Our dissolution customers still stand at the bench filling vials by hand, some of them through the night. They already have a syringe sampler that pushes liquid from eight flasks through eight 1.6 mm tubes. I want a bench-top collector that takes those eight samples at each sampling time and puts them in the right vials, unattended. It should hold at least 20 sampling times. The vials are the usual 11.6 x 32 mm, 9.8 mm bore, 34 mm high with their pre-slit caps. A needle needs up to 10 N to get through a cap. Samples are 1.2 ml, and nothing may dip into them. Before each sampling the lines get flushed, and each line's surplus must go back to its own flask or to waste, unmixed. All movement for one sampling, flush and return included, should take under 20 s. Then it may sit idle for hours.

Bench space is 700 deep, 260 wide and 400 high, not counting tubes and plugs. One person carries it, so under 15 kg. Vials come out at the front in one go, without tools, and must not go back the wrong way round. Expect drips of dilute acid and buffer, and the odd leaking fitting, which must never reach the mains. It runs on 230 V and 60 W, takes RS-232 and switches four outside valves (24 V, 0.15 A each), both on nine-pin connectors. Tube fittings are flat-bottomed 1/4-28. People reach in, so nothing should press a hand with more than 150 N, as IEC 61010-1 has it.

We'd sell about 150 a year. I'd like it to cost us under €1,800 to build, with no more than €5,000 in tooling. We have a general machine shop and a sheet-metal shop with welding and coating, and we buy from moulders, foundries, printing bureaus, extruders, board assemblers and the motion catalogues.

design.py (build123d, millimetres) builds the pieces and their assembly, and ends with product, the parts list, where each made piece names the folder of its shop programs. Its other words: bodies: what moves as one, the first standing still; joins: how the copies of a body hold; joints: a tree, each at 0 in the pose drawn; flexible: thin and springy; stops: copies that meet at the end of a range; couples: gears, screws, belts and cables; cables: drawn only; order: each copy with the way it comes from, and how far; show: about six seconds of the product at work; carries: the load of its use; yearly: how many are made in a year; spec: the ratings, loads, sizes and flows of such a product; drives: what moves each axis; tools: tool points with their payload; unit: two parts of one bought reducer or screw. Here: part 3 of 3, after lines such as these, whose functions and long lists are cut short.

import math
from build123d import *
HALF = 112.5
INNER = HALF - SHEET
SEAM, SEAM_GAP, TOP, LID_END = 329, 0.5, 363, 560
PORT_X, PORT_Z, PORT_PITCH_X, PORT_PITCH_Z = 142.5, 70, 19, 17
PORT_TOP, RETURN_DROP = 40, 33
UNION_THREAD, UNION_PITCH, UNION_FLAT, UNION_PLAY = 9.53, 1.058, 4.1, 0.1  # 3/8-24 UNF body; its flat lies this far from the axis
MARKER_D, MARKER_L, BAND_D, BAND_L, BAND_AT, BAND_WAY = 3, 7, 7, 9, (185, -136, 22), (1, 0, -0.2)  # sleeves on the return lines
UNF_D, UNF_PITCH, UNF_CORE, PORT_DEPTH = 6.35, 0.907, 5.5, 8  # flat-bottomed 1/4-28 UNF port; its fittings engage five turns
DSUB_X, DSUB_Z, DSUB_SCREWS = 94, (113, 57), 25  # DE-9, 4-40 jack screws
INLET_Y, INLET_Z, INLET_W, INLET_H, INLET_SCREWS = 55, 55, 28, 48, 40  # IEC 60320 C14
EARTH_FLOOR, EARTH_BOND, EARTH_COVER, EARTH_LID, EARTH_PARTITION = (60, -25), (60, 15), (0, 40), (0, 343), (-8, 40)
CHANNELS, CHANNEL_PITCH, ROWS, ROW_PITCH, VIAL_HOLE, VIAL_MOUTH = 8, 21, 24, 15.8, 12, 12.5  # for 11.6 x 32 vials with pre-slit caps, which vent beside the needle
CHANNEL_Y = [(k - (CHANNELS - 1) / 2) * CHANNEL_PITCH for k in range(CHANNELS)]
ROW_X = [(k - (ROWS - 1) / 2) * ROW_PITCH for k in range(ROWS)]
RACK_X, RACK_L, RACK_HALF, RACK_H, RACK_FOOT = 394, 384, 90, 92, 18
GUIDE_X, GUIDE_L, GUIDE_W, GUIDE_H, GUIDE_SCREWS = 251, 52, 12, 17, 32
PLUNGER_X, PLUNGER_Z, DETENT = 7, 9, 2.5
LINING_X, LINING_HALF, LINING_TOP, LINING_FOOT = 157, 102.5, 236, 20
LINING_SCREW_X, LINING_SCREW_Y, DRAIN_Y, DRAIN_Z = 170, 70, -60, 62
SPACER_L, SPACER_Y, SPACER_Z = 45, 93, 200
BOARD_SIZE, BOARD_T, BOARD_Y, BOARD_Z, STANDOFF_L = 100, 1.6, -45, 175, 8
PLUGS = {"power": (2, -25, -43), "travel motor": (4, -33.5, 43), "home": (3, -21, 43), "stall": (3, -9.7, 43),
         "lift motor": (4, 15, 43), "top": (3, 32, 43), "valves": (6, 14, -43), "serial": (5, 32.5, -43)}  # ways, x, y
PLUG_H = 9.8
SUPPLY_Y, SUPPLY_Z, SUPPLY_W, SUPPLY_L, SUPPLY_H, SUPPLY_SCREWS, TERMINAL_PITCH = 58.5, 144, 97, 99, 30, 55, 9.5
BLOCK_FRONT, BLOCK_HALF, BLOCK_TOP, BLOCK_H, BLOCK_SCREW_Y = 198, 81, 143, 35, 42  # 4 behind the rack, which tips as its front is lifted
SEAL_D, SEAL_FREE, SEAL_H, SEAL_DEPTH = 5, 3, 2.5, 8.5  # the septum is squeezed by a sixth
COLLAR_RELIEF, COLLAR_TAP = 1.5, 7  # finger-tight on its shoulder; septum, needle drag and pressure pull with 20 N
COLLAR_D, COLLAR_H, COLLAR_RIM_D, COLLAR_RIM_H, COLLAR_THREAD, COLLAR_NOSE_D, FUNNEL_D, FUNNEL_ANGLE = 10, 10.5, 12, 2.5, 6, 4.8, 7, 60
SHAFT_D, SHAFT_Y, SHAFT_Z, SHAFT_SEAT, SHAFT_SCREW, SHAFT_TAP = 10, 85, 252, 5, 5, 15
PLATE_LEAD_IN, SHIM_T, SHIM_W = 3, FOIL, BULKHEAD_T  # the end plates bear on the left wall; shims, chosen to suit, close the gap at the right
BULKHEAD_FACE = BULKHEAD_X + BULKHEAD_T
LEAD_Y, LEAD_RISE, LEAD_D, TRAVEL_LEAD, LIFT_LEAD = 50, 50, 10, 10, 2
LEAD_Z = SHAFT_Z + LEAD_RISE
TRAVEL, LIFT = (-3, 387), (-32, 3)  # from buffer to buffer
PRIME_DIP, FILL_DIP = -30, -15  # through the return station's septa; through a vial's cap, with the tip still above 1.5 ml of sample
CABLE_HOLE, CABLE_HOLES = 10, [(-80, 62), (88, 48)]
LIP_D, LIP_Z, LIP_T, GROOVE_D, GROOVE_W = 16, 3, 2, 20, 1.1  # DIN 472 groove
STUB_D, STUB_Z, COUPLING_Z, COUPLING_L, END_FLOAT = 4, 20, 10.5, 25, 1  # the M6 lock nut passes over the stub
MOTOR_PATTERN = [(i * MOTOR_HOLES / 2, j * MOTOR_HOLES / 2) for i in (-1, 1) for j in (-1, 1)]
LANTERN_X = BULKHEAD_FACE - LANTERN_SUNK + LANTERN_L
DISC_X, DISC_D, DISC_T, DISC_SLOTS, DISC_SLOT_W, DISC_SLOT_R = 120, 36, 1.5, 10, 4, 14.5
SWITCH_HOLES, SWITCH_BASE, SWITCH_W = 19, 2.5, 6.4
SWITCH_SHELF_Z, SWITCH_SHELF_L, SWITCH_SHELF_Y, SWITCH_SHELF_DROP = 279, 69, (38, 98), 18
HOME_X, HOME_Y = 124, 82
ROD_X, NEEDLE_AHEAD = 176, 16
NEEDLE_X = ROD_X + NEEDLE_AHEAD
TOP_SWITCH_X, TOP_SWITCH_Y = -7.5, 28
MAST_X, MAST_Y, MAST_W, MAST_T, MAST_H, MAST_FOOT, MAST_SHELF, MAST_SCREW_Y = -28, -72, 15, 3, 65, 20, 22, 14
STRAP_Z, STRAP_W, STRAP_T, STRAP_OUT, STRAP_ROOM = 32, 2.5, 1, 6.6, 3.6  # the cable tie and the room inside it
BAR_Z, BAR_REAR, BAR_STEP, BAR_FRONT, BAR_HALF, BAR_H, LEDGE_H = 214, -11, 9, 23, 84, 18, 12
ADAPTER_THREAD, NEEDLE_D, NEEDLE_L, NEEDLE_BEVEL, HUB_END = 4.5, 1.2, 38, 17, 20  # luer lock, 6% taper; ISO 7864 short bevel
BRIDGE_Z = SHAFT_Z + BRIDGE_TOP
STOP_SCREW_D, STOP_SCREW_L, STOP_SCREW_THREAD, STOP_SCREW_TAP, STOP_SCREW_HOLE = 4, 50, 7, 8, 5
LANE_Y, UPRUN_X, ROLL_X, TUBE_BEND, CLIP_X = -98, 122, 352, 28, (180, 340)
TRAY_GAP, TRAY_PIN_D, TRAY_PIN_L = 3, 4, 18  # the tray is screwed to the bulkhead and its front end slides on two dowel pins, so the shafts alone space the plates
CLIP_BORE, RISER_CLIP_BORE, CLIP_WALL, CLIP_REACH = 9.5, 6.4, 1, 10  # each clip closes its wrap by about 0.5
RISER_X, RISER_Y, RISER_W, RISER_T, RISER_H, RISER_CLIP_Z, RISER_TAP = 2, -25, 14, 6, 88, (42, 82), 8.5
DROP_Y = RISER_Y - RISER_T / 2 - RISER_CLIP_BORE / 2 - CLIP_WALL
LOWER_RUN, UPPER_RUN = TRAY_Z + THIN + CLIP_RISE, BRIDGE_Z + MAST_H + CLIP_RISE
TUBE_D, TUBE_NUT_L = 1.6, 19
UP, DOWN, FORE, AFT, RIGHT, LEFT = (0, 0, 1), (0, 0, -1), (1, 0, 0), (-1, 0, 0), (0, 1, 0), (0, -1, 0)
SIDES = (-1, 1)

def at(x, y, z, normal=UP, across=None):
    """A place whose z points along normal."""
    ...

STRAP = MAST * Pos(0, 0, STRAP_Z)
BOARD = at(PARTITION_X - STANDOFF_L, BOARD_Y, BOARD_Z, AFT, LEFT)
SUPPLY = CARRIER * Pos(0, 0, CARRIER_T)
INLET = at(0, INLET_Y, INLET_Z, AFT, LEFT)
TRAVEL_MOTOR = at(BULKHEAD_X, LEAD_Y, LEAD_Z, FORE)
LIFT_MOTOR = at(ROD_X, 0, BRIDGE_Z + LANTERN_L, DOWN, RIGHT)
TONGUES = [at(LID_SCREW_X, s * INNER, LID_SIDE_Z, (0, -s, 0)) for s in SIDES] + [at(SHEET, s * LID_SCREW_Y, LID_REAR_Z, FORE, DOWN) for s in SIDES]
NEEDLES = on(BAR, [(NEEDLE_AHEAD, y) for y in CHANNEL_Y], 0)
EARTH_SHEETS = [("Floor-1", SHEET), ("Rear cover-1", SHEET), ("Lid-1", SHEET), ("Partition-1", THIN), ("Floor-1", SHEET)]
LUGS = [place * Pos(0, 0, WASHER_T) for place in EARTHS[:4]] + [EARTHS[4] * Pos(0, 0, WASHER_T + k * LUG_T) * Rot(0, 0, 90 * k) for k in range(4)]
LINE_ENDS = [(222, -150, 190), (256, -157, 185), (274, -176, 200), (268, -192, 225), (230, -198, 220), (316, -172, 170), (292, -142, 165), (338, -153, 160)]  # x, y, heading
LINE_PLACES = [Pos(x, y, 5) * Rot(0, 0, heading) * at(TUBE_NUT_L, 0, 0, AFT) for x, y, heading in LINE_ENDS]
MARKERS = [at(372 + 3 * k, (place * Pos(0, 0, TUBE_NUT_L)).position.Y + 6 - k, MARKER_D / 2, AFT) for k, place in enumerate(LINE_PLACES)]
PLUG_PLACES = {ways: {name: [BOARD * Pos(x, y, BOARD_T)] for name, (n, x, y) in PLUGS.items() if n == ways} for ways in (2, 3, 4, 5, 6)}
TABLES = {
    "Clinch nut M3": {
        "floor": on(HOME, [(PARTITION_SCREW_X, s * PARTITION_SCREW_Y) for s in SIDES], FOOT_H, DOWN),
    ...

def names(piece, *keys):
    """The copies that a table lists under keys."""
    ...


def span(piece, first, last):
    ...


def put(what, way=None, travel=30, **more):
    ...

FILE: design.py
def drive_in(piece, key, travel=30):
    """One step for each direction in which the copies under key go in."""
    ways = {}
    for name, place in zip(names(piece, key), TABLES[piece][key]):
        ways.setdefault(tuple(round(v, 4) + 0.0 for v in Plane(place).z_dir), []).append(name)
    return [put(group, way, travel) for way, group in ways.items()]


def group(name, *steps):
    return {"group": name, "steps": list(steps)}


def copy_of(sheet):
    return sheet.capitalize() + ("" if "-" in sheet else "-1")


def clinched(sheet):
    return [put(copy_of(sheet)), *drive_in("Clinch nut M3", sheet, 5)]


def earthed(k):
    return [f"Toothed washer-{k}", f"Earth lug-{k}", f"Earth nut-{k}"]


def bearing(k):
    return [f"Outer ring-{k}", f"Inner ring-{k}"]


def thread(male, d, pitch, z0, z1, x=0, y=0):
    return {"male": male, "d": d, "pitch": pitch, "from": [x, y, z0], "to": [x, y, z1]}


def port_threads(top):
    return [thread(False, UNF_D, UNF_PITCH, top, top - 6.5), thread(False, UNF_D, UNF_PITCH, top - 18, top - 11.5)]


def made(name, material, finish, **more):
    return {name: {"folder": name.lower().replace(" ", "_"), "material": material, "finish": finish, **more}}


def route(corners, radius, body="frame"):
    """Cable points along straight runs between corners, with bends of radius."""
    points = [Vector(c) for c in corners]
    ways = [(b - a).normalized() for a, b in zip(points, points[1:])]
    marks = [(points[0], ways[0])]
    for corner, a, b in zip(points[1:], ways, ways[1:]):
        reach = radius * math.tan(math.radians(a.get_angle(b)) / 2)
        marks += [(corner - a * reach, a), (corner + b * reach, b)]
    return [[body, [round(v, 2) for v in p], [round(v, 3) for v in way]] for p, way in marks + [(points[-1], ways[-1])]]


def spot(place, x=0, y=0, z=0):
    return tuple((place * Pos(x, y, z)).position)


def plug(name, shift=0):
    ways, x, y = PLUGS[name]
    return spot(BOARD, x + shift, y, BOARD_T + PLUG_H)


def terminal(k):
    return spot(SUPPLY, (2 - k) * TERMINAL_PITCH, -SUPPLY_L / 2, 12)

def travel_loop(a=0, b=0):
    """From the tray's first clip round the rolling loop to the mast's clip; a strand lies a to the right of the middle and b toward the loop's inside."""
    y, low, high, mast = LANE_Y + a, LOWER_RUN + b, UPPER_RUN - b, ROD_X + MAST_X
    return [["frame", [CLIP_X[0] - 8, y, low], FORE], ["frame", [ROLL_X, y, low], FORE], ["frame", [ROLL_X + (high - low) / 2, y, (low + high) / 2], UP],
            ["frame", [ROLL_X, y, high], AFT], ["carriage", [mast + 8, y, high], AFT], ["carriage", [mast - 8, y, high], AFT]]


def lift_loop(a=0, b=0):
    """From the mast's clip round the level loop, which the lift's stroke twists, and down through the riser's clips."""
    rear, high, left, right, x = ROD_X + MAST_X - 8, UPPER_RUN - b, LANE_Y + a, DROP_Y - a, NEEDLE_X - b
    return ([["carriage", [rear, left, high], AFT], ["carriage", [rear - (right - left) / 2, (left + right) / 2, high], RIGHT]]
            + route([(rear, right, high), (x, right, high), (x, right, BAR_Z + BAR_H + RISER_CLIP_Z[0] - 6)], TUBE_BEND - b, "needle bar"))


def bundled(k):
    """Where a tube lies in a tight bundle: seven round one."""
    turn = math.tau * k / (CHANNELS - 1)
    return [round(1.85 * f(turn), 2) if k else 0 for f in (math.cos, math.sin)]


def sample_tube(k):
    a, b = bundled(k)
    x, y, z = spot(TABLES["Tube nut"]["inlets"][k], z=TUBE_NUT_L)
    rise, under = y + 10 + 2 * (k % 4), b - 1.7  # in the rolling loop they lie under the two cables
    needle, top, start = CHANNEL_Y[k], BAR_Z + ADAPTER_THREAD + TUBE_NUT_L, DROP_Y - a
    side = math.copysign(1, needle - start)
    arch = [["needle bar", [NEEDLE_X - b, start + 14 * side, top + 16], (0, side, -0.1)],
            ["needle bar", [NEEDLE_X - b / 2, needle - 13 * side, top + 13], (0, side, -0.05)]] if abs(needle - start) > 30 else []
    return (route([(x, y, z), (x, rise, z), (x, rise, 135)], 9) + [["frame", [UPRUN_X - under, a - 80, SPACER_Z], UP]]
            + route([(UPRUN_X - under, LANE_Y + a, 243), (UPRUN_X - under, LANE_Y + a, LOWER_RUN + under), (CLIP_X[0], LANE_Y + a, LOWER_RUN + under)], TUBE_BEND + under)[:-1]
            + travel_loop(a, under) + lift_loop(a, b)[1:] + arch + [["needle bar", [NEEDLE_X, needle, top], DOWN]])


def return_tube(k):
    a, b = (k // 2 - 1.5) * 1.7, (k % 2 - 0.5) * 1.7
    x, y, z = spot(TABLES["Tube nut"]["returns"][k], z=TUBE_NUT_L)
    out, end, heading = PORT_Z - RETURN_DROP + b, spot(LINE_PLACES[k], z=TUBE_NUT_L), math.radians(LINE_ENDS[k][2])
    across = [["frame", [x - 6, (y + DRAIN_Y) / 2, DRAIN_Z + 10 + b], (-0.1, -1, -0.15)]] if y > 0 else []
    return [["frame", [x, y, z], DOWN], *across, ["frame", [LINING_X + 7, DRAIN_Y + a, DRAIN_Z + b], AFT], ["frame", [LINING_X - 4, DRAIN_Y + a, DRAIN_Z + b], AFT],
            ["frame", [PORT_X - a, -82, out + 8], (0, -1, -0.7)], ["frame", [PORT_X - a, 4 - INNER, out], LEFT], ["frame", [PORT_X - a, -HALF - 6, out], LEFT],
            ["frame", spot(at(*BAND_AT, BAND_WAY), *bundled(k)), BAND_WAY], ["frame", [270, -124 - k, 14 + 4 * k], (1, 0, 0.04 * k)],
            ["frame", [365 + 4 * k, -120 - k, 32 + 3.5 * k], FORE], ["frame", [408 + 7 * k, -136 - 2 * k, 18 + 1.5 * k], (0, -1, -0.9)],
            *[["frame", spot(MARKERS[k], z=s * MARKER_L / 2), AFT] for s in SIDES], ["frame", end, (math.cos(heading), math.sin(heading), 0)]]


def lead(d, colour, through):
    return {"d": d, "finish": colour + " plastic", "through": through}


def from_plug(name, x, *corners, shift=0):
    start = plug(name, shift)
    return [start, (x, *start[1:]), *corners]


def head_cable(name, a, x, behind, *ends):
    """From the board through the rolling loop, down the mast's rear edge through its tie, and on to ends."""
    y, z, loop = CABLE_HOLES[0][0] + 1.2 * a, SHAFT_Z + CABLE_HOLES[0][1], travel_loop(a, 2.2)
    out, (tie_x, tie_y, tie_z) = loop[-1][1], spot(STRAP, -MAST_W / 2 - behind, STRAP_ROOM / 2)
    return (route(from_plug(name, x, (x, y, z), (BULKHEAD_FACE + 25, y, z)), 12) + loop
            + route([out, (tie_x - 11, *out[1:]), (tie_x - 8, tie_y, out[2] - 3), (tie_x, tie_y, tie_z + 8), (tie_x, tie_y, ends[0][2]), *ends], 10.5, "carriage")[1:])


def switch_cable(name, shift, x, *ends):
    y, z = CABLE_HOLES[1][0] + shift, SHAFT_Z + CABLE_HOLES[1][1]
    return route(from_plug(name, x, (x, y, 245), (x, y, z), (95, y, z), *ends), 9)


def mains_lead(tab, k):
    """From the inlet to the supply, with slack to lay the rear cover down."""
    start, end = spot(INLET, tab, -8, -48), terminal(k)
    return route([start, (66, *start[1:]), (66, start[1], 28), (*end[:2], 28), end], 8)


def to_connector(name, x, z):
    y = plug(name)[1]
    return route(from_plug(name, x, (x, y, z), (DSUB_X, y, z), (DSUB_X, 6 - INNER, z)), 9.4)


def lug(k):
    return spot(LUGS[k], 14, 0, 1.9)


def earth_lead(*corners):
    return lead(2.2, "#9bb51e", route(corners, 7))


CREAM, BLACK, ANODISED, STAINLESS = "#d6d5cc paint", "#17171a paint", "black anodised", "stainless steel"
AL_SHEET, AL_BAR = "aluminium 5052-H32", "aluminium 6061-T6"
TRAVEL_UNIT = "lead screw Tr10x10, stainless, ends machined, with flanged acetal nut"
LIFT_UNIT = "lead screw Tr10x2, black PTFE-coated, end machined, with flanged acetal nut"
TRAVEL_STEPPER = "stepper motor NEMA 17 x 40, 1.8 deg, 1.2 A, 0.4 N m, with socket"
LIFT_STEPPER = "stepper motor NEMA 17 x 34, 1.8 deg, 1.2 A, 0.28 N m, with socket"
CONNECTOR, HYPODERMIC = "D connector DE-9 female, solder cups, 4-40 inserts", "luer-lock needle 1.2 x 38, short bevel"
MOTOR_THREADS = [thread(False, 3, 0.5, 0, -5, x, y) for x, y in MOTOR_PATTERN]
JOURNAL_THREAD = [thread(True, 6, 1, LIP_Z, COUPLING_Z)]
FIRST_ROW, LAST_ROW = (round(RACK_X + x - NEEDLE_X, 1) for x in (ROW_X[0], ROW_X[-1]))

product = {
    "name": "Dissolution sample collector",
    "yearly": 150,
    "pieces": {
        **{k: v for name in ("Left wall", "Right wall", "Base", "Floor", "Kerb", "Nose frame", "Nose panel", "Lid", "Lid tongue", "Rear cover", "Port plate")
           for k, v in made(name, AL_SHEET, CREAM).items()},
        **{k: v for name in ("Rack body", "Rack shelf", "Rack floor") for k, v in made(name, AL_SHEET, BLACK).items()},
        **{k: v for name in ("Lining", "Partition", "Switch shelf", "Loop tray", "Tray end", "Loop mast", "Home flag", "Top flag") for k, v in made(name, AL_SHEET, ANODISED).items()},
        **{k: v for name in ("Deck", "Supply carrier", "Bulkhead", "Front plate", "Lantern", "Stop collar", "Slotted disc", "Carriage", "Nut bracket", "Needle bar", "Guide bar",
                                "Tube riser")
           for k, v in made(name, AL_BAR, ANODISED).items()},
        **{k: v for name in ("Travel shaft", "Guide rod", "Tie rod", "Rack pin") for k, v in made(name, "stainless steel 303", STAINLESS).items()},
        **made("Post", "aluminium 6063-T6", CREAM),
        **made("Ledge", "aluminium 6063-T6", CREAM),
        **made("Shim", AL_SHEET, "aluminium"),
        **made("Vial plate", "acetal (POM)", "#1d1d20 plastic"),
        **made("Rack guide", "acetal (POM)", "#1d1d20 plastic",
               threads=[{"male": False, "d": 6, "pitch": 1, "from": [PLUNGER_X, -GUIDE_W / 2, PLUNGER_Z], "to": [PLUNGER_X, GUIDE_W / 2, PLUNGER_Z]}]),
        **made("Return block", "PP", "#cfd6d8 plastic", threads=[thread(False, COLLAR_THREAD, 1, 0, -COLLAR_TAP, 0, y) for y in CHANNEL_Y]),
        **made("Return collar", "PP", "#dedccd plastic", threads=[thread(True, COLLAR_THREAD, 1, -COLLAR_RELIEF, SEAL_H - SEAL_DEPTH)]),
        **made("Controller board", "FR4", "green"),
        "Travel motor": {"bought": TRAVEL_STEPPER, "finish": "blackened steel", "grams": 230, "threads": MOTOR_THREADS},
        "Travel rotor": {"bought": TRAVEL_STEPPER, "finish": "steel", "grams": 60},
        "Lift motor": {"bought": LIFT_STEPPER, "finish": "blackened steel", "grams": 180, "threads": MOTOR_THREADS},
        "Lift rotor": {"bought": LIFT_STEPPER, "finish": "steel", "grams": 40},
        "Travel screw": {"bought": TRAVEL_UNIT, "finish": STAINLESS, "material": "stainless steel 303", "grams": 260, "threads": JOURNAL_THREAD},
        "Travel nut": {"bought": TRAVEL_UNIT, "finish": "black plastic", "material": "acetal (POM)", "grams": 4},
        "Lift screw": {"bought": LIFT_UNIT, "finish": BLACK, "material": "stainless steel 303", "grams": 55, "threads": JOURNAL_THREAD},
        "Lift nut": {"bought": LIFT_UNIT, "finish": "black plastic", "material": "acetal (POM)", "grams": 4},
        "Flange nut": {"bought": "ISO10511 M3"},
        "Coupling": {"bought": "helical beam clamp coupling 19 x 25, bores 4 and 5", "finish": "aluminium", "material": AL_BAR, "grams": 16},
        "Outer ring": {"bought": "BEARING 626"},
        "Inner ring": {"bought": "BEARING 626"},
        "Circlip": {"bought": "internal circlip DIN 472 19 x 1", "finish": "blackened steel", "material": "spring steel", "grams": 1, "flexible": True},
        "Keeper washer": {"bought": "wide washer ISO 7093 3.2 x 9 x 0.8", "finish": STAINLESS, "material": "stainless steel 304", "grams": 0.35},
        "Block sleeve": {"bought": "plain spacer sleeve 10 x 35, bore 8", "finish": STAINLESS, "material": "stainless steel 304", "grams": 7.8},
        "Block washer": {"bought": "heavy washer DIN 7349 4.3 x 12 x 1.6", "finish": STAINLESS, "material": "stainless steel 304", "grams": 1.2},
        "Lock nut": {"bought": "ISO7040 M6"},
        "Tray pin": {"bought": f"ISO2338 {TRAY_PIN_D}x{TRAY_PIN_L}", "finish": STAINLESS},  # m6
        "Shaft bushing": {"bought": "flanged polymer plain bushing 10 x 12 x 15", "finish": "dark grey plastic", "material": "acetal (POM)", "grams": 1},
        "Rod bushing": {"bought": "flanged polymer plain bushing 6 x 8 x 8", "finish": "dark grey plastic", "material": "acetal (POM)", "grams": 0.4},
        "Needle liner": {"bought": "flanged black PTFE bushing 5 x 7 x 6", "finish": "black plastic", "material": "PTFE", "grams": 0.3},
        "Buffer": {"bought": "rubber buffer ring 18 x 4 for a 10 shaft", "finish": "black rubber", "material": "rubber NBR", "grams": 1},
        "Rod buffer": {"bought": "rubber buffer ring 12 x 3 for a 6 shaft", "finish": "black rubber", "material": "rubber NBR", "grams": 0.3},
        "Stop ring": {"bought": "rubber buffer ring 8 x 3 for a 4 shaft", "finish": "black rubber", "material": "rubber NBR", "grams": 0.15},
        "Stop screw": {"bought": "shoulder screw ISO 7379 4 x 50, M3", "finish": "blackened steel", "material": "alloy steel 42CrMo4", "grams": 6,
                       "threads": [thread(True, 3, 0.5, 0, -STOP_SCREW_THREAD)]},
        "Optical switch": {"bought": "slotted optical switch, 5 V logic output, 3.2 gap, with lead", "finish": "black plastic", "grams": 2},
        "Tube clip": {"bought": "nylon P-clip 9.5", "finish": "black plastic", "material": "PA6", "grams": 1},
        "Riser clip": {"bought": "nylon P-clip 6.4", "finish": "black plastic", "material": "PA6", "grams": 0.7},
        "Slot grommet": {"bought": "oval rubber grommet for a 40 x 10 slot", "finish": "black rubber", "material": "rubber EPDM", "grams": 0.9},
        "Roof seal": {"bought": "self-adhesive closed-cell EPDM foam strip 5 x 5, cut to length", "finish": "black rubber", "material": "foam", "grams": 0.2},
        "Marker sleeve": {"bought": "heat-shrink marker sleeve for 1.6 tube", "finish": "black plastic", "material": "TPE", "grams": 0.04},
        "Cable tie": {"bought": "nylon cable tie 2.5 x 100", "finish": "black plastic", "material": "PA6", "grams": 0.2, "flexible": True},
        "Needle": {"bought": HYPODERMIC, "finish": "chrome", "material": "stainless steel 304", "grams": 0.2},
        "Needle hub": {"bought": HYPODERMIC, "finish": "#8a3f9a plastic", "material": "PP", "grams": 0.3},
        "Luer adapter": {"bought": "adapter 1/4-28 UNF to male luer lock", "finish": "#d9d6dc plastic", "material": "PP", "grams": 0.7,
                         "threads": [thread(True, UNF_D, UNF_PITCH, 0, ADAPTER_THREAD)]},
        "Tube nut": {"bought": "finger-tight flangeless nut 1/4-28 UNF with ferrule for 1.6 tube", "finish": "black plastic", "material": "acetal (POM)", "grams": 0.8,
                     "threads": [thread(True, UNF_D, UNF_PITCH, 3, 11)]},
        "Inlet union": {"bought": "PEEK bulkhead union 1/4-28 UNF, 3/8-24 UNF body with a flat", "finish": "#e6e6e2 plastic", "material": "PPSU", "grams": 1.1,
                        "threads": [thread(True, UNION_THREAD, UNION_PITCH, 0, -15), *port_threads(3)]},
        "Union nut": {"bought": "panel nut 3/8-24 UNF, 1/2 inch across flats", "finish": STAINLESS, "material": "stainless steel 304", "grams": 1.8,
                      "threads": [thread(False, UNION_THREAD, UNION_PITCH, 0, 3.2)]},
        "Line union": {"bought": "straight union 1/4-28 UNF", "finish": "#c9d3dc plastic", "material": "PP", "grams": 0.9, "threads": port_threads(PORT_DEPTH)},
        "Needle seal": {"bought": "pre-slit silicone septum 5 x 3", "finish": "white plastic", "material": "silicone", "grams": 0.07},
        "Grommet": {"bought": "rubber grommet for a 16 hole, bore 9", "finish": "black rubber", "material": "rubber EPDM", "grams": 1.5},
        "Backstop": {"bought": "round spacer 8 x 25, unthreaded, for M4", "finish": ANODISED, "material": AL_BAR, "grams": 2.4},
        "Ball plunger": {"bought": "spring ball plunger M6 x 16", "finish": "blackened steel", "material": "stainless steel 303", "grams": 3,
                         "threads": [thread(True, 6, 1, 0, GUIDE_W + 4)]},
        "Plunger nut": {"bought": "ISO4035 M6", "finish": "blackened steel"},
        "Foot": {"bought": "FOOT 20x7"},
        "Spacer": {"bought": "hexagon spacer M4 x 45, tapped both ends", "finish": "aluminium", "material": AL_BAR, "grams": 4,
                   "threads": [thread(False, 4, 0.7, 0, 12), thread(False, 4, 0.7, SPACER_L, SPACER_L - 12)]},
        "Power supply": {"bought": "enclosed power supply 230 V to 24 V 3.2 A 75 W, screw terminals", "finish": "aluminium", "grams": 250,
                         "threads": [thread(False, 3, 0.5, 0, 5.5, 0, s * SUPPLY_SCREWS / 2) for s in SIDES]},
        "Mains inlet": {"bought": "mains inlet IEC C14 230 V with two-pole switch, 2 A fuse and filter", "finish": "black plastic", "grams": 70},
        "Earth stud": {"bought": "STUD M4x10"},
        "Earth lug": {"bought": "crimp ring terminal M4", "finish": "tin", "material": "copper", "grams": 0.8},
        "Toothed washer": {"bought": "toothed lock washer DIN 6797 A 4.3", "finish": "zinc steel", "material": "spring steel", "grams": 0.1},
        "Earth nut": {"bought": "ISO4032 M4"},
        "Connector shell": {"bought": CONNECTOR, "finish": "zinc steel", "material": "steel DC01", "grams": 4,
                            "threads": [thread(False, 2.85, 0.635, 0, -5, 0, s * DSUB_SCREWS / 2) for s in SIDES]},
        "Connector insert": {"bought": CONNECTOR, "finish": "black plastic", "material": "PBT-GF30 V0", "grams": 2},
        "Jack screw": {"bought": "hexagon jack screw 4-40", "finish": "nickel", "material": "brass C360", "grams": 0.9, "threads": [thread(True, 2.85, 0.635, 0, -6)]},
        "Dust cap": {"bought": "dust cap for DE-9", "finish": "#c43a62 plastic", "material": "TPE", "grams": 0.6},
        **{f"Plug {ways}-way": {"bought": f"JST XH {ways}-way header with keyed plug, 3 A", "finish": "white plastic", "grams": 0.3 * ways} for ways in PLUG_PLACES},
        "Clinch nut M3": {"bought": "CLINCH M3"},
        "Clinch nut M4": {"bought": "CLINCH M4"},
        "Standoff": {"bought": "STANDOFF M3x8"},
        "Wall screw": {"bought": "ISO7045 M4x12", "finish": "blackened steel"},
        "Lid screw": {"bought": "ISO7045 M4x8", "finish": "blackened steel"},
        "Panel screw": {"bought": "ISO7045 M3x8", "finish": "blackened steel"},
        **{f"Screw {size}": {"bought": f"ISO7045 {size}", "finish": STAINLESS} for size in ("M3x6", "M3x8", "M3x16", "M3x25", "M4x8", "M4x45")},
        **{f"Cap screw {size}": {"bought": f"ISO4762 {size}", "finish": STAINLESS} for size in ("M3x12", "M3x25", "M3x50", "M4x20", "M4x30", "M5x16")},
        "Countersunk screw": {"bought": "ISO10642 M3x10", "finish": STAINLESS},
        "Set screw": {"bought": "ISO4026 M3x3", "finish": "blackened steel"},
    },
    "bodies": {
        "frame": ["Floor-1"],
        "travel screw": ["Travel screw-1", "Travel rotor-1", "Coupling-1", "Lock nut-1", "Inner ring-1", "Inner ring-2", "Inner ring-5", "Slotted disc-1", "Set screw-3"],
        "carriage": ["Carriage-1", *span("Shaft bushing", 1, 4), "Nut bracket-1", "Travel nut-1", "Home flag-1", "Loop mast-1", "Cable tie-1", "Tube clip-3", "Optical switch-3",
                     "Lantern-2", "Outer ring-3", "Outer ring-4", "Circlip-2", "Lift motor-1", *span("Guide rod", 1, 2), *span("Tie rod", 1, 2), "Guide bar-1",
                     *span("Rod buffer", 1, 2), *span("Needle liner", 1, 8),
                     *names("Clinch nut M3", "loop mast"), *names("Screw M3x8", "mast clip", "mast", "home flag", "top switch"), *span("Cap screw M3x12", 1, 6),
                     *names("Cap screw M3x50", "lift"), *span("Cap screw M4x20", 1, 2), *span("Countersunk screw", 1, 4)],
        "lift screw": ["Lift screw-1", "Lift rotor-1", "Coupling-2", "Lock nut-2", "Inner ring-3", "Inner ring-4"],
        "needle bar": ["Needle bar-1", "Lift nut-1", *span("Rod bushing", 1, 4), "Top flag-1", *names("Screw M3x8", "top flag", "riser clips"), *span("Cap screw M3x25", 1, 4),
                       *span("Flange nut", 1, 2), *span("Stop screw", 1, 2), *span("Stop ring", 1, 2), "Tube riser-1", *span("Riser clip", 1, 2), *names("Screw M4x8", "bar ends"),
                       *span("Luer adapter", 1, 8), *span("Needle hub", 1, 8), *span("Needle", 1, 8), *names("Tube nut", "needles")],
    },
    "joins": [
        # TIG seams, ground flush before coating
        *[[side, sheet, "weld"] for side in ("Left wall-1", "Right wall-1") for sheet in ("Floor-1", "Base-1", "Nose frame-1")],
        ["Base-1", "Floor-1", "weld"], ["Post-1", "Left wall-1", "weld"], ["Post-2", "Right wall-1", "weld"],
        ["Ledge-1", "Left wall-1", "weld"], ["Ledge-2", "Right wall-1", "weld"],
        *[["Kerb-1", sheet, "weld"] for sheet in ("Floor-1", "Left wall-1", "Right wall-1")],  # unbroken, on the dry side
        *[[end, "Loop tray-1", "weld"] for end in span("Tray end", 1, 2)],  # unbroken, on the outside
        *[[tongue, "Lid-1", "weld"] for tongue in span("Lid tongue", 1, 4)],  # spot welds
        ["Rack floor-1", "Rack body-1", "weld"],  # TIG, from above and before the shelf is in: 20 long stitches in the groove along each wall, at both ends and under each slot
        ["Rack shelf-1", "Rack body-1", "weld"],  # six spot welds a side, along the middle of the flange and clear of the nuts
        *[[nut, copy_of(sheet), "press"] for sheet in TABLES["Clinch nut M3"] for nut in names("Clinch nut M3", sheet)],
        *[[f"Clinch nut M4-{k}", f"Lid tongue-{k}", "press"] for k in range(1, 5)],
        *[[nut, copy_of(sheet), "press"] for sheet in ("lining", "base") for nut in names("Clinch nut M4", sheet)],
        *[[standoff, "Partition-1", "press"] for standoff in span("Standoff", 1, 6)],
        *[[f"Earth stud-{k + 1}", sheet, "press"] for k, (sheet, _) in enumerate(EARTH_SHEETS)],
        *[[foot, "Floor-1", "glue"] for foot in span("Foot", 1, 4)],
        ["Roof seal-1", "Left wall-1", "glue"], ["Roof seal-2", "Right wall-1", "glue"],  # pressed down onto the roof as they are stuck on
        *[[name, "Controller board-1", "solder"] for ways, table in PLUG_PLACES.items() for name in names(f"Plug {ways}-way", *table)],
        ["Dust cap-1", "Connector shell-1", "press"],
        *[[sleeve, "Return block-1", "press"] for sleeve in span("Block sleeve", 1, 2)],
        *[[pin, "Deck-1", "press"] for pin in span("Rack pin", 1, 2)],
        *[[pin, "Front plate-1", "press"] for pin in span("Tray pin", 1, 2)],
        ["Rack body-1", "Deck-1", "rests"],  # the user lifts it 12 mm off its pins, past the plungers' balls, and draws it out forward; it goes back against the backstops
        *[[bushing, "Carriage-1", "press"] for bushing in span("Shaft bushing", 1, 4)],
        *[[bushing, "Needle bar-1", "press"] for bushing in span("Rod bushing", 1, 4)],
        *[[f"Buffer-{k + 1}", f"Travel shaft-{k % 2 + 1}", "press"] for k in range(4)],
        *[[f"Rod buffer-{k}", f"Guide rod-{k}", "press"] for k in (1, 2)],
        *[[f"Stop ring-{k}", f"Stop screw-{k}", "press"] for k in (1, 2)],
        *[[liner, "Guide bar-1", "press"] for liner in span("Needle liner", 1, CHANNELS)],
        ["Cable tie-1", "Loop mast-1", "tie"],
        *[[f"Needle hub-{k}", f"Luer adapter-{k}", "press"] for k in range(1, CHANNELS + 1)],  # a luer taper, which its lock thread draws tight
        ["Coupling-1", "Travel screw-1", "clamp"], ["Coupling-1", "Travel rotor-1", "clamp"],
        ["Coupling-2", "Lift screw-1", "clamp"], ["Coupling-2", "Lift rotor-1", "clamp"],
    ],
    "joints": [
        {"name": "travel", "type": "slide", "on": "frame", "moves": "carriage", "at": [ROD_X, 0, SHAFT_Z], "axis": FORE, "range": TRAVEL},
        {"name": "lift", "type": "slide", "on": "carriage", "moves": "needle bar", "at": [ROD_X, 0, BAR_Z], "axis": UP, "range": LIFT},
        {"name": "travel screw", "type": "hinge", "on": "frame", "moves": "travel screw", "at": [LANTERN_X, LEAD_Y, LEAD_Z], "axis": FORE},
        {"name": "lift screw", "type": "hinge", "on": "carriage", "moves": "lift screw", "at": [ROD_X, 0, BRIDGE_Z], "axis": UP},
    ],
    "stops": [
        {"joint": "travel", "at": TRAVEL[0], "between": ["Shaft bushing-1", "Buffer-1"]},
        {"joint": "travel", "at": TRAVEL[1], "between": ["Shaft bushing-3", "Buffer-3"]},
        {"joint": "lift", "at": LIFT[0], "between": ["Stop ring-1", "Carriage-1"]},
        {"joint": "lift", "at": LIFT[1], "between": ["Rod bushing-3", "Rod buffer-1"]},
    ],
    "couples": [
        {"follows": "travel screw", "drive": "travel", "ratio": -360 / TRAVEL_LEAD, "between": ["Travel screw-1", "Travel nut-1"], "unit": True},
        {"follows": "lift screw", "drive": "lift", "ratio": -360 / LIFT_LEAD, "between": ["Lift screw-1", "Lift nut-1"], "unit": True},
    ],
    "drives": [
        # The windings are on only for a move: the travel is level, and the lift's screw locks itself.
        # 0.2 N m at 480 rpm on a 10 lead at 50%: 63 N; 0.15 N m at 450 rpm on a 2 lead at 30%: 141 N, self-locking
        # Piercing takes 80 N, and 93 N with the bushings' friction: 80 x (1 + 2 x 0.2 x 16 / 39).
        # The lift has its full current only to rise, and to pierce down to FILL_DIP, where the bars are still 38 apart. Deeper, and whenever U1 doesn't
        # ask for more, the board gives it 0.63 A: it stalls at 125 N, under the 150 N of IEC 61010-1, and the return septa take 37 N.
        {"joint": "travel", "by": ["Travel motor-1", "Travel rotor-1"], "rated": 60, "peak": 110, "speed": 80},
        {"joint": "lift", "by": ["Lift motor-1", "Lift rotor-1"], "rated": 140, "peak": 240, "speed": 15},
    ],
    "tools": [{"on": "Needle bar-1", "at": [NEEDLE_X, 0, BAR_Z - HUB_END - NEEDLE_L], "payload_kg": 0.1}],
    # Mains 230 V, 0.5 A: inlet (switch = hard stop, 2 A fuse, filter) -> brown and blue leads -> supply.
    # Earth: inlet -> floor stud -> welded housing -> bonding stud -> supply, lid, rear cover, partition. The other panels lie outside the mains compartment.
    # 24 V, 3.2 A: supply -> red lead (+V to pin 1) and black lead (-V to pin 2) -> J1 -> 3 A fuse -> both drivers and the valve outputs. 5 V, 0.5 A: U2 on the board -> logic and switches.
    # Travel motor, 1.2 A a phase: U3 -> J2 -> 4-core cable. Lift motor, 0.63 or 1.2 A a phase: U4 -> J5 -> 4-core cable in the rolling loop. No brakes, no fan.
    # Home switch -> 3-core -> J3; stall switch on the slotted disc -> 3-core -> J4; top switch -> 3-core in the rolling loop -> J6; all to inputs of U1.
    # Valves outside the unit, 4 x 24 V 0.15 A: 1.1 A resettable fuse, Q1 to Q4 -> J7 -> upper connector. RS-232: U5 -> J8 -> lower connector.
    "cables": [
        *[lead(TUBE_D, "#dfe3e6", sample_tube(k)) for k in range(CHANNELS)],  # FEP tube 1.6 x 1.0, inlet to needle
        *[lead(TUBE_D, "#dfe3e6", return_tube(k)) for k in range(CHANNELS)],
        lead(BAND_D, "black", [["frame", spot(at(*BAND_AT, BAND_WAY), z=s * BAND_L / 2), BAND_WAY] for s in SIDES]),  # sleeve shrunk round the return lines
        lead(2.2, "brown", mains_lead(-7, 4)),
        lead(2.2, "blue", mains_lead(7, 3)),
        earth_lead(spot(INLET, 0, 8, -48), (82, INLET_Y, INLET_Z + 8), (82, -52, INLET_Z + 8), (EARTH_FLOOR[0], -52, lug(0)[2]), lug(0)),
        earth_lead(lug(4), (terminal(2)[0], *lug(4)[1:]), (*terminal(2)[:2], 60), terminal(2)),
        earth_lead(lug(5), (EARTH_BOND[0], 37, lug(5)[2]), (14, 37, lug(5)[2]), (14, 37, 200), (14, -60, 250), (14, -60, 295), (*lug(2)[:2], 295), lug(2)),
        earth_lead(lug(6), (32, *lug(6)[1:]), (32, -50, lug(6)[2]), (lug(1)[0], -50, 14), (*lug(1)[:2], 14), lug(1)),
        earth_lead(lug(7), (EARTH_BOND[0], EARTH_PARTITION[0], lug(7)[2]), (90, EARTH_PARTITION[0], lug(7)[2]), (90, -34, lug(3)[2]), (lug(3)[0], -34, lug(3)[2]), lug(3)),
        *[lead(1.8, colour, route(from_plug("power", 66 - 4 * k, (66 - 4 * k, terminal(k)[1], 78), (*terminal(k)[:2], 78), terminal(k), shift=2.5 * k - 1.25), 8))
          for k, colour in enumerate(("red", "black"))],
        lead(3.5, "dark grey", route(from_plug("travel motor", 24, (24, LEAD_Y, LEAD_Z - 24), spot(TRAVEL_MOTOR, 0, -24, -12)), 12)),
        lead(3.5, "dark grey", head_cable("lift motor", 1.7, 36, 1.8, (136, -14, 294), spot(LIFT_MOTOR, 0, -44, -8), spot(LIFT_MOTOR, 0, -27, -8))),
        lead(3, "dark grey", head_cable("top", -1.7, 30, 5.1, (134, TOP_SWITCH_Y - 4, 288), (134, TOP_SWITCH_Y - 4, 260), (ROD_X + TOP_SWITCH_X - SWITCH_W / 2, TOP_SWITCH_Y - 4, 260))),
        lead(CLIP_BORE, "black", travel_loop()),  # spiral wrap round the eight tubes and both cables
        lead(RISER_CLIP_BORE, "black", lift_loop()),  # spiral wrap round the eight tubes
        lead(2.5, "dark grey", switch_cable("home", 1.5, 44, (108, HOME_Y + 4, SWITCH_SHELF_Z + 6), (HOME_X - SWITCH_W / 2, HOME_Y + 4, SWITCH_SHELF_Z + 6))),
        lead(2.5, "dark grey", switch_cable("stall", -1.5, 40, (DISC_X - 5, 68, SWITCH_SHELF_Z + 7), (DISC_X - 5, LEAD_Y + SWITCH_W / 2, SWITCH_SHELF_Z + 7))),
        lead(3, "grey", to_connector("valves", 72, DSUB_Z[0])),
        lead(3, "grey", to_connector("serial", 68, DSUB_Z[1])),
    ],
    # Set screws, and all screws on the head and the drives that have no lock nut, go in with thread lock.
    "order": [
        *clinched("floor"), put(["Earth stud-1", "Earth stud-5"], DOWN, 12),
        group("base", *clinched("base"), *drive_in("Clinch nut M4", "base", 5)), put("@base", UP, 50),
        group("left wall", *clinched("left wall"), put(["Post-1", "Ledge-1"], RIGHT)), put("@left wall", LEFT, 40),
        group("nose frame", *clinched("nose frame")), put("@nose frame", FORE, 50),
        group("right wall", *clinched("right wall"), put(["Post-2", "Ledge-2"], LEFT)), put("@right wall", RIGHT, 40),
        put("Kerb-1", UP, 330),
        put(span("Foot", 1, 4), DOWN, 10),
        *[put(name, UP, 12) for name in (*earthed(1), "Toothed washer-5", *span("Earth lug", 5, 8), "Earth nut-5")],
        group("electrics", *clinched("partition"), put(span("Standoff", 1, 6) + ["Earth stud-4"], FORE, 12), *[put(name, AFT, 12) for name in earthed(4)],
              put(span("Spacer", 1, 2), FORE), *drive_in("Screw M4x8", "partition"),
              group("supply", put("Supply carrier-1"), put("Power supply-1", AFT), *drive_in("Screw M3x6", "supply")),
              put("@supply", AFT), *drive_in("Screw M3x8", "carrier"),
              group("board", put("Controller board-1"), put([n for ways, table in PLUG_PLACES.items() for n in names(f"Plug {ways}-way", *table)], AFT)),
              put("@board", AFT), *drive_in("Screw M3x6", "board")),
        put("@electrics", UP, 360), *drive_in("Screw M3x6", "partition"), put("Roof seal-1", RIGHT, 10), put("Roof seal-2", LEFT, 10),
        group("lining", put("Lining-1"), *drive_in("Clinch nut M4", "lining", 5), put("Grommet-2", FORE, 10)),
        put("@lining", UP, 330), *drive_in("Screw M3x6", "lining"), *drive_in("Screw M4x8", "lining"),
        put(span("Backstop", 1, 2), UP), *drive_in("Cap screw M4x30", "backstops", 35),
        group("ports", put("Port plate-1"), put(span("Inlet union", 1, 8), LEFT), put(span("Union nut", 1, 8), RIGHT), *drive_in("Tube nut", "inlets"), put("Grommet-1", LEFT, 10)),
        put("@ports", LEFT, 40), *drive_in("Panel screw", "ports"),
        *[put([f"Connector shell-{k}", f"Connector insert-{k}"], path=[[0, 15, 0], [-30, 0, 0], [0, 40, 0], [-80, 0, 0]]) for k in (1, 2)],
        *drive_in("Jack screw", "connectors"), put("Dust cap-1", LEFT),
        group("gantry",
              put("Bulkhead-1"),
              group("travel drive", put(["Travel screw-1", "Travel nut-1"]), put("Nut bracket-1", FORE, 470), *drive_in("Cap screw M3x12", "travel nut"),
                    put("Slotted disc-1", AFT, 60), *drive_in("Set screw", "disc"),
                    group("travel lantern", put("Lantern-1"), put(bearing(1), FORE), put(bearing(2), FORE), put("Circlip-1", FORE)),
                    put("@travel lantern", AFT, 50), put("Lock nut-1", AFT, 50), put("Coupling-1", AFT, 50)),
              put("@travel drive", FORE), put(["Travel motor-1", "Travel rotor-1"], AFT), *drive_in("Cap screw M3x50", "travel", 55),
              group("switches", *clinched("switch shelf"), put(span("Optical switch", 1, 2), UP), *drive_in("Screw M3x8", "switches")),
              put("@switches", RIGHT, 90), *drive_in("Screw M3x16", "switch shelf"),
              put(span("Travel shaft", 1, 2), FORE), *drive_in("Cap screw M5x16", "rear"),
              put(span("Stop collar", 1, 2), FORE, 480), *drive_in("Set screw", "shafts"), put(span("Buffer", 1, 2), FORE, 480),
              group("head", put("Carriage-1"), *drive_in("Shaft bushing", "carriage"),
                    put("Optical switch-3", DOWN), *drive_in("Screw M3x8", "top switch"),
                    put("Home flag-1", UP), *drive_in("Screw M3x8", "home flag"),
                    group("mast", *clinched("loop mast"), put("Tube clip-3", UP), *drive_in("Screw M3x8", "mast clip"), put("Cable tie-1", in_place="tied")),
                    put("@mast", UP), *drive_in("Screw M3x8", "mast"),
                    group("lift lantern", put("Lantern-2"), put(bearing(3), DOWN), put(bearing(4), DOWN), put("Circlip-2", DOWN)),
                    put("@lift lantern", UP, 100),
                    put(["Lift screw-1", "Lift nut-1"], DOWN, 70), put("Lock nut-2", UP, 80), put("Coupling-2", UP, 80),
                    put(["Lift motor-1", "Lift rotor-1"], UP, 60), *drive_in("Cap screw M3x50", "lift", 60),
                    put(span("Guide rod", 1, 2) + span("Tie rod", 1, 2), DOWN), *drive_in("Cap screw M3x12", "rods"), put(span("Rod buffer", 1, 2), DOWN, 115),
                    group("needle bar", put("Needle bar-1"), *drive_in("Rod bushing", "bar"), put("Top flag-1", UP), *drive_in("Screw M3x8", "top flag"),
                          group("riser", put("Tube riser-1"), put(span("Riser clip", 1, 2), LEFT), *drive_in("Screw M3x8", "riser clips")),
                          put("@riser", UP), *drive_in("Cap screw M3x25", "riser"), *drive_in("Screw M4x8", "bar ends"),
                          put(span("Luer adapter", 1, 8), DOWN), *drive_in("Tube nut", "needles"),
                          *[put([f"Needle hub-{k}", f"Needle-{k}"], DOWN) for k in range(1, CHANNELS + 1)]),
                    put("@needle bar", DOWN, 170), *drive_in("Flange nut", "lift nut", 10), *drive_in("Cap screw M3x25", "lift nut"),
                    *[step for k in (1, 2) for step in (
                        group(f"stop {k}", put(f"Stop screw-{k}"), put(f"Stop ring-{k}", DOWN, 60)), put(f"@stop {k}", UP, 70))],
                    group("guide bar", put("Guide bar-1"), put(span("Needle liner", 1, CHANNELS), UP, 10)),
                    put("@guide bar", DOWN), *drive_in("Countersunk screw", "rods")),
              put("@head", FORE, 490), *drive_in("Cap screw M4x20", "bracket"), put(span("Buffer", 3, 4), FORE),
              group("tray", put("Loop tray-1"), put("Tray end-1", AFT), put("Tray end-2", FORE),
                    *[step for sheet in ("loop tray", "tray end-1") for step in drive_in("Clinch nut M3", sheet, 5)],
                    put("Slot grommet-1", UP, 10), put(span("Tube clip", 1, 2), UP), *drive_in("Screw M3x6", "tray clips")),
              put("@tray", LEFT, 90), *drive_in("Screw M3x16", "tray rear"),
              group("front plate", put("Front plate-1"), *drive_in("Tray pin", "front plate", 10),
                    put(bearing(5), AFT, 10), *drive_in("Keeper washer", "nose bearing"), *drive_in("Screw M3x8", "nose bearing")),
              put("@front plate", FORE), *drive_in("Cap screw M5x16", "front")),
        put("@gantry", path=[[0, SHIM_T / 2, 0], [-5, 0, 0], [0, 0, 220]]), put("Shim-1", UP, 100), put("Shim-2", path=[[0, 0, 3], [-9, 0, 0], [0, 0, 130]]),
        *drive_in("Wall screw", "gantry"), *drive_in("Screw M3x16", "lip"),
        group("return station", put("Return block-1"), put(span("Block sleeve", 1, 2), FORE, 45),
              put(span("Needle seal", 1, 8), UP), put(span("Return collar", 1, 8), UP), *drive_in("Tube nut", "returns")),
        # Its screws are tightened with a 1.5 feeler on the collars and a stepped pin through each outer needle liner into its collar.
        put("@return station", FORE, 60), put(span("Block washer", 1, 2), FORE, 10), *drive_in("Screw M4x45", "return block", 50),
        group("deck", put("Deck-1"), put(span("Rack pin", 1, 2), UP)), put("@deck", FORE, 430), *drive_in("Screw M3x8", "deck"),
        put(span("Rack guide", 1, 2), UP), *drive_in("Screw M3x25", "guides"),
        group("rack", put("Rack body-1"), put("Rack floor-1", FORE, 400), group("shelf", *clinched("rack shelf")), put("@shelf", FORE, 400),
              put("Vial plate-1", FORE, 400), *drive_in("Screw M3x16", "vial plate")),
        put("@rack", path=[[0, 0, 12], [430, 0, 0]]),
        *[put(f"{piece}-{k + 1}", (0, s, 0)) for k, s in enumerate(SIDES) for piece in ("Ball plunger", "Plunger nut")],  # set against the rack
        group("lid", put("Lid-1"), *[step for k in range(1, 5) for step in (
            group(f"tongue {k}", put(f"Lid tongue-{k}"), put(f"Clinch nut M4-{k}", tuple(Plane(TONGUES[k - 1]).z_dir), 5)), put(f"@tongue {k}", DOWN, 45))],
              put("Earth stud-3", AFT, 12), *[put(name, FORE, 12) for name in earthed(3)]),
        put("@lid", UP, 60),
        put("Nose panel-1", FORE, 70), *drive_in("Panel screw", "nose"),
        group("rear cover", *clinched("rear cover"), put("Earth stud-2", AFT, 12), *[put(name, FORE, 12) for name in earthed(2)],
              put("Mains inlet-1", AFT, 55), *drive_in("Panel screw", "inlet")),
        put("@rear cover", AFT, 60), *drive_in("Panel screw", "rear"), *drive_in("Lid screw", "lid"),
        put(span("Marker sleeve", 1, CHANNELS), AFT, 10),
        *[step for k, nut in enumerate(names("Tube nut", "ends")) for step in (
            group(f"line end {k + 1}", put(f"Line union-{k + 1}"), put(nut, tuple(Plane(LINE_PLACES[k]).z_dir), 12)), put(f"@line end {k + 1}", UP))],
    ],
    "show": [
        {"move": {"lift": PRIME_DIP}, "seconds": 0.5}, {"move": {"lift": 0}, "seconds": 0.5},  # prime the lines in the return station
        {"move": {"travel": FIRST_ROW + 8 * ROW_PITCH}, "seconds": 0.9}, {"move": {"lift": FILL_DIP}, "seconds": 0.5}, {"move": {"lift": 0}, "seconds": 0.5},
        {"move": {"travel": LAST_ROW}, "seconds": 1.1}, {"move": {"lift": FILL_DIP}, "seconds": 0.5}, {"move": {"lift": 0}, "seconds": 0.5},
        {"move": {"travel": 0}, "seconds": 1.5},
    ],
    "carries": [{"on": ["Rack shelf-1"], "newtons": 90}],  # a full rack, and eight needles piercing
    "spec": {
        "grams": 12000,
        "size": [627, None, TOP],
        "volts": 230, "watts": 60,
        "mates": [["Inlet union-1", "1/4-28"]],
        "flows": [{"of": "water", "bar": 1, "in": spot(place, z=start), "out": spot(place, z=end), "bore": bore} for place, start, end, bore in (  # a channel; tubes link the three
            (TABLES["Tube nut"]["inlets"][-1], -PORT_DEPTH, TUBE_NUT_L - 1, 1),
            (NEEDLES[-1], ADAPTER_THREAD + TUBE_NUT_L - 1, 5 - HUB_END - NEEDLE_L, 0.8),
            (TABLES["Tube nut"]["returns"][-1], PORT_DEPTH + SEAL_DEPTH + 1 - BLOCK_H, TUBE_NUT_L - 1, 1))],
        "loads": [{"joint": "lift", "newtons": 240}, {"joint": "travel", "newtons": 110}],  # each drive stalled; at work they give 80 and 20
    },
}
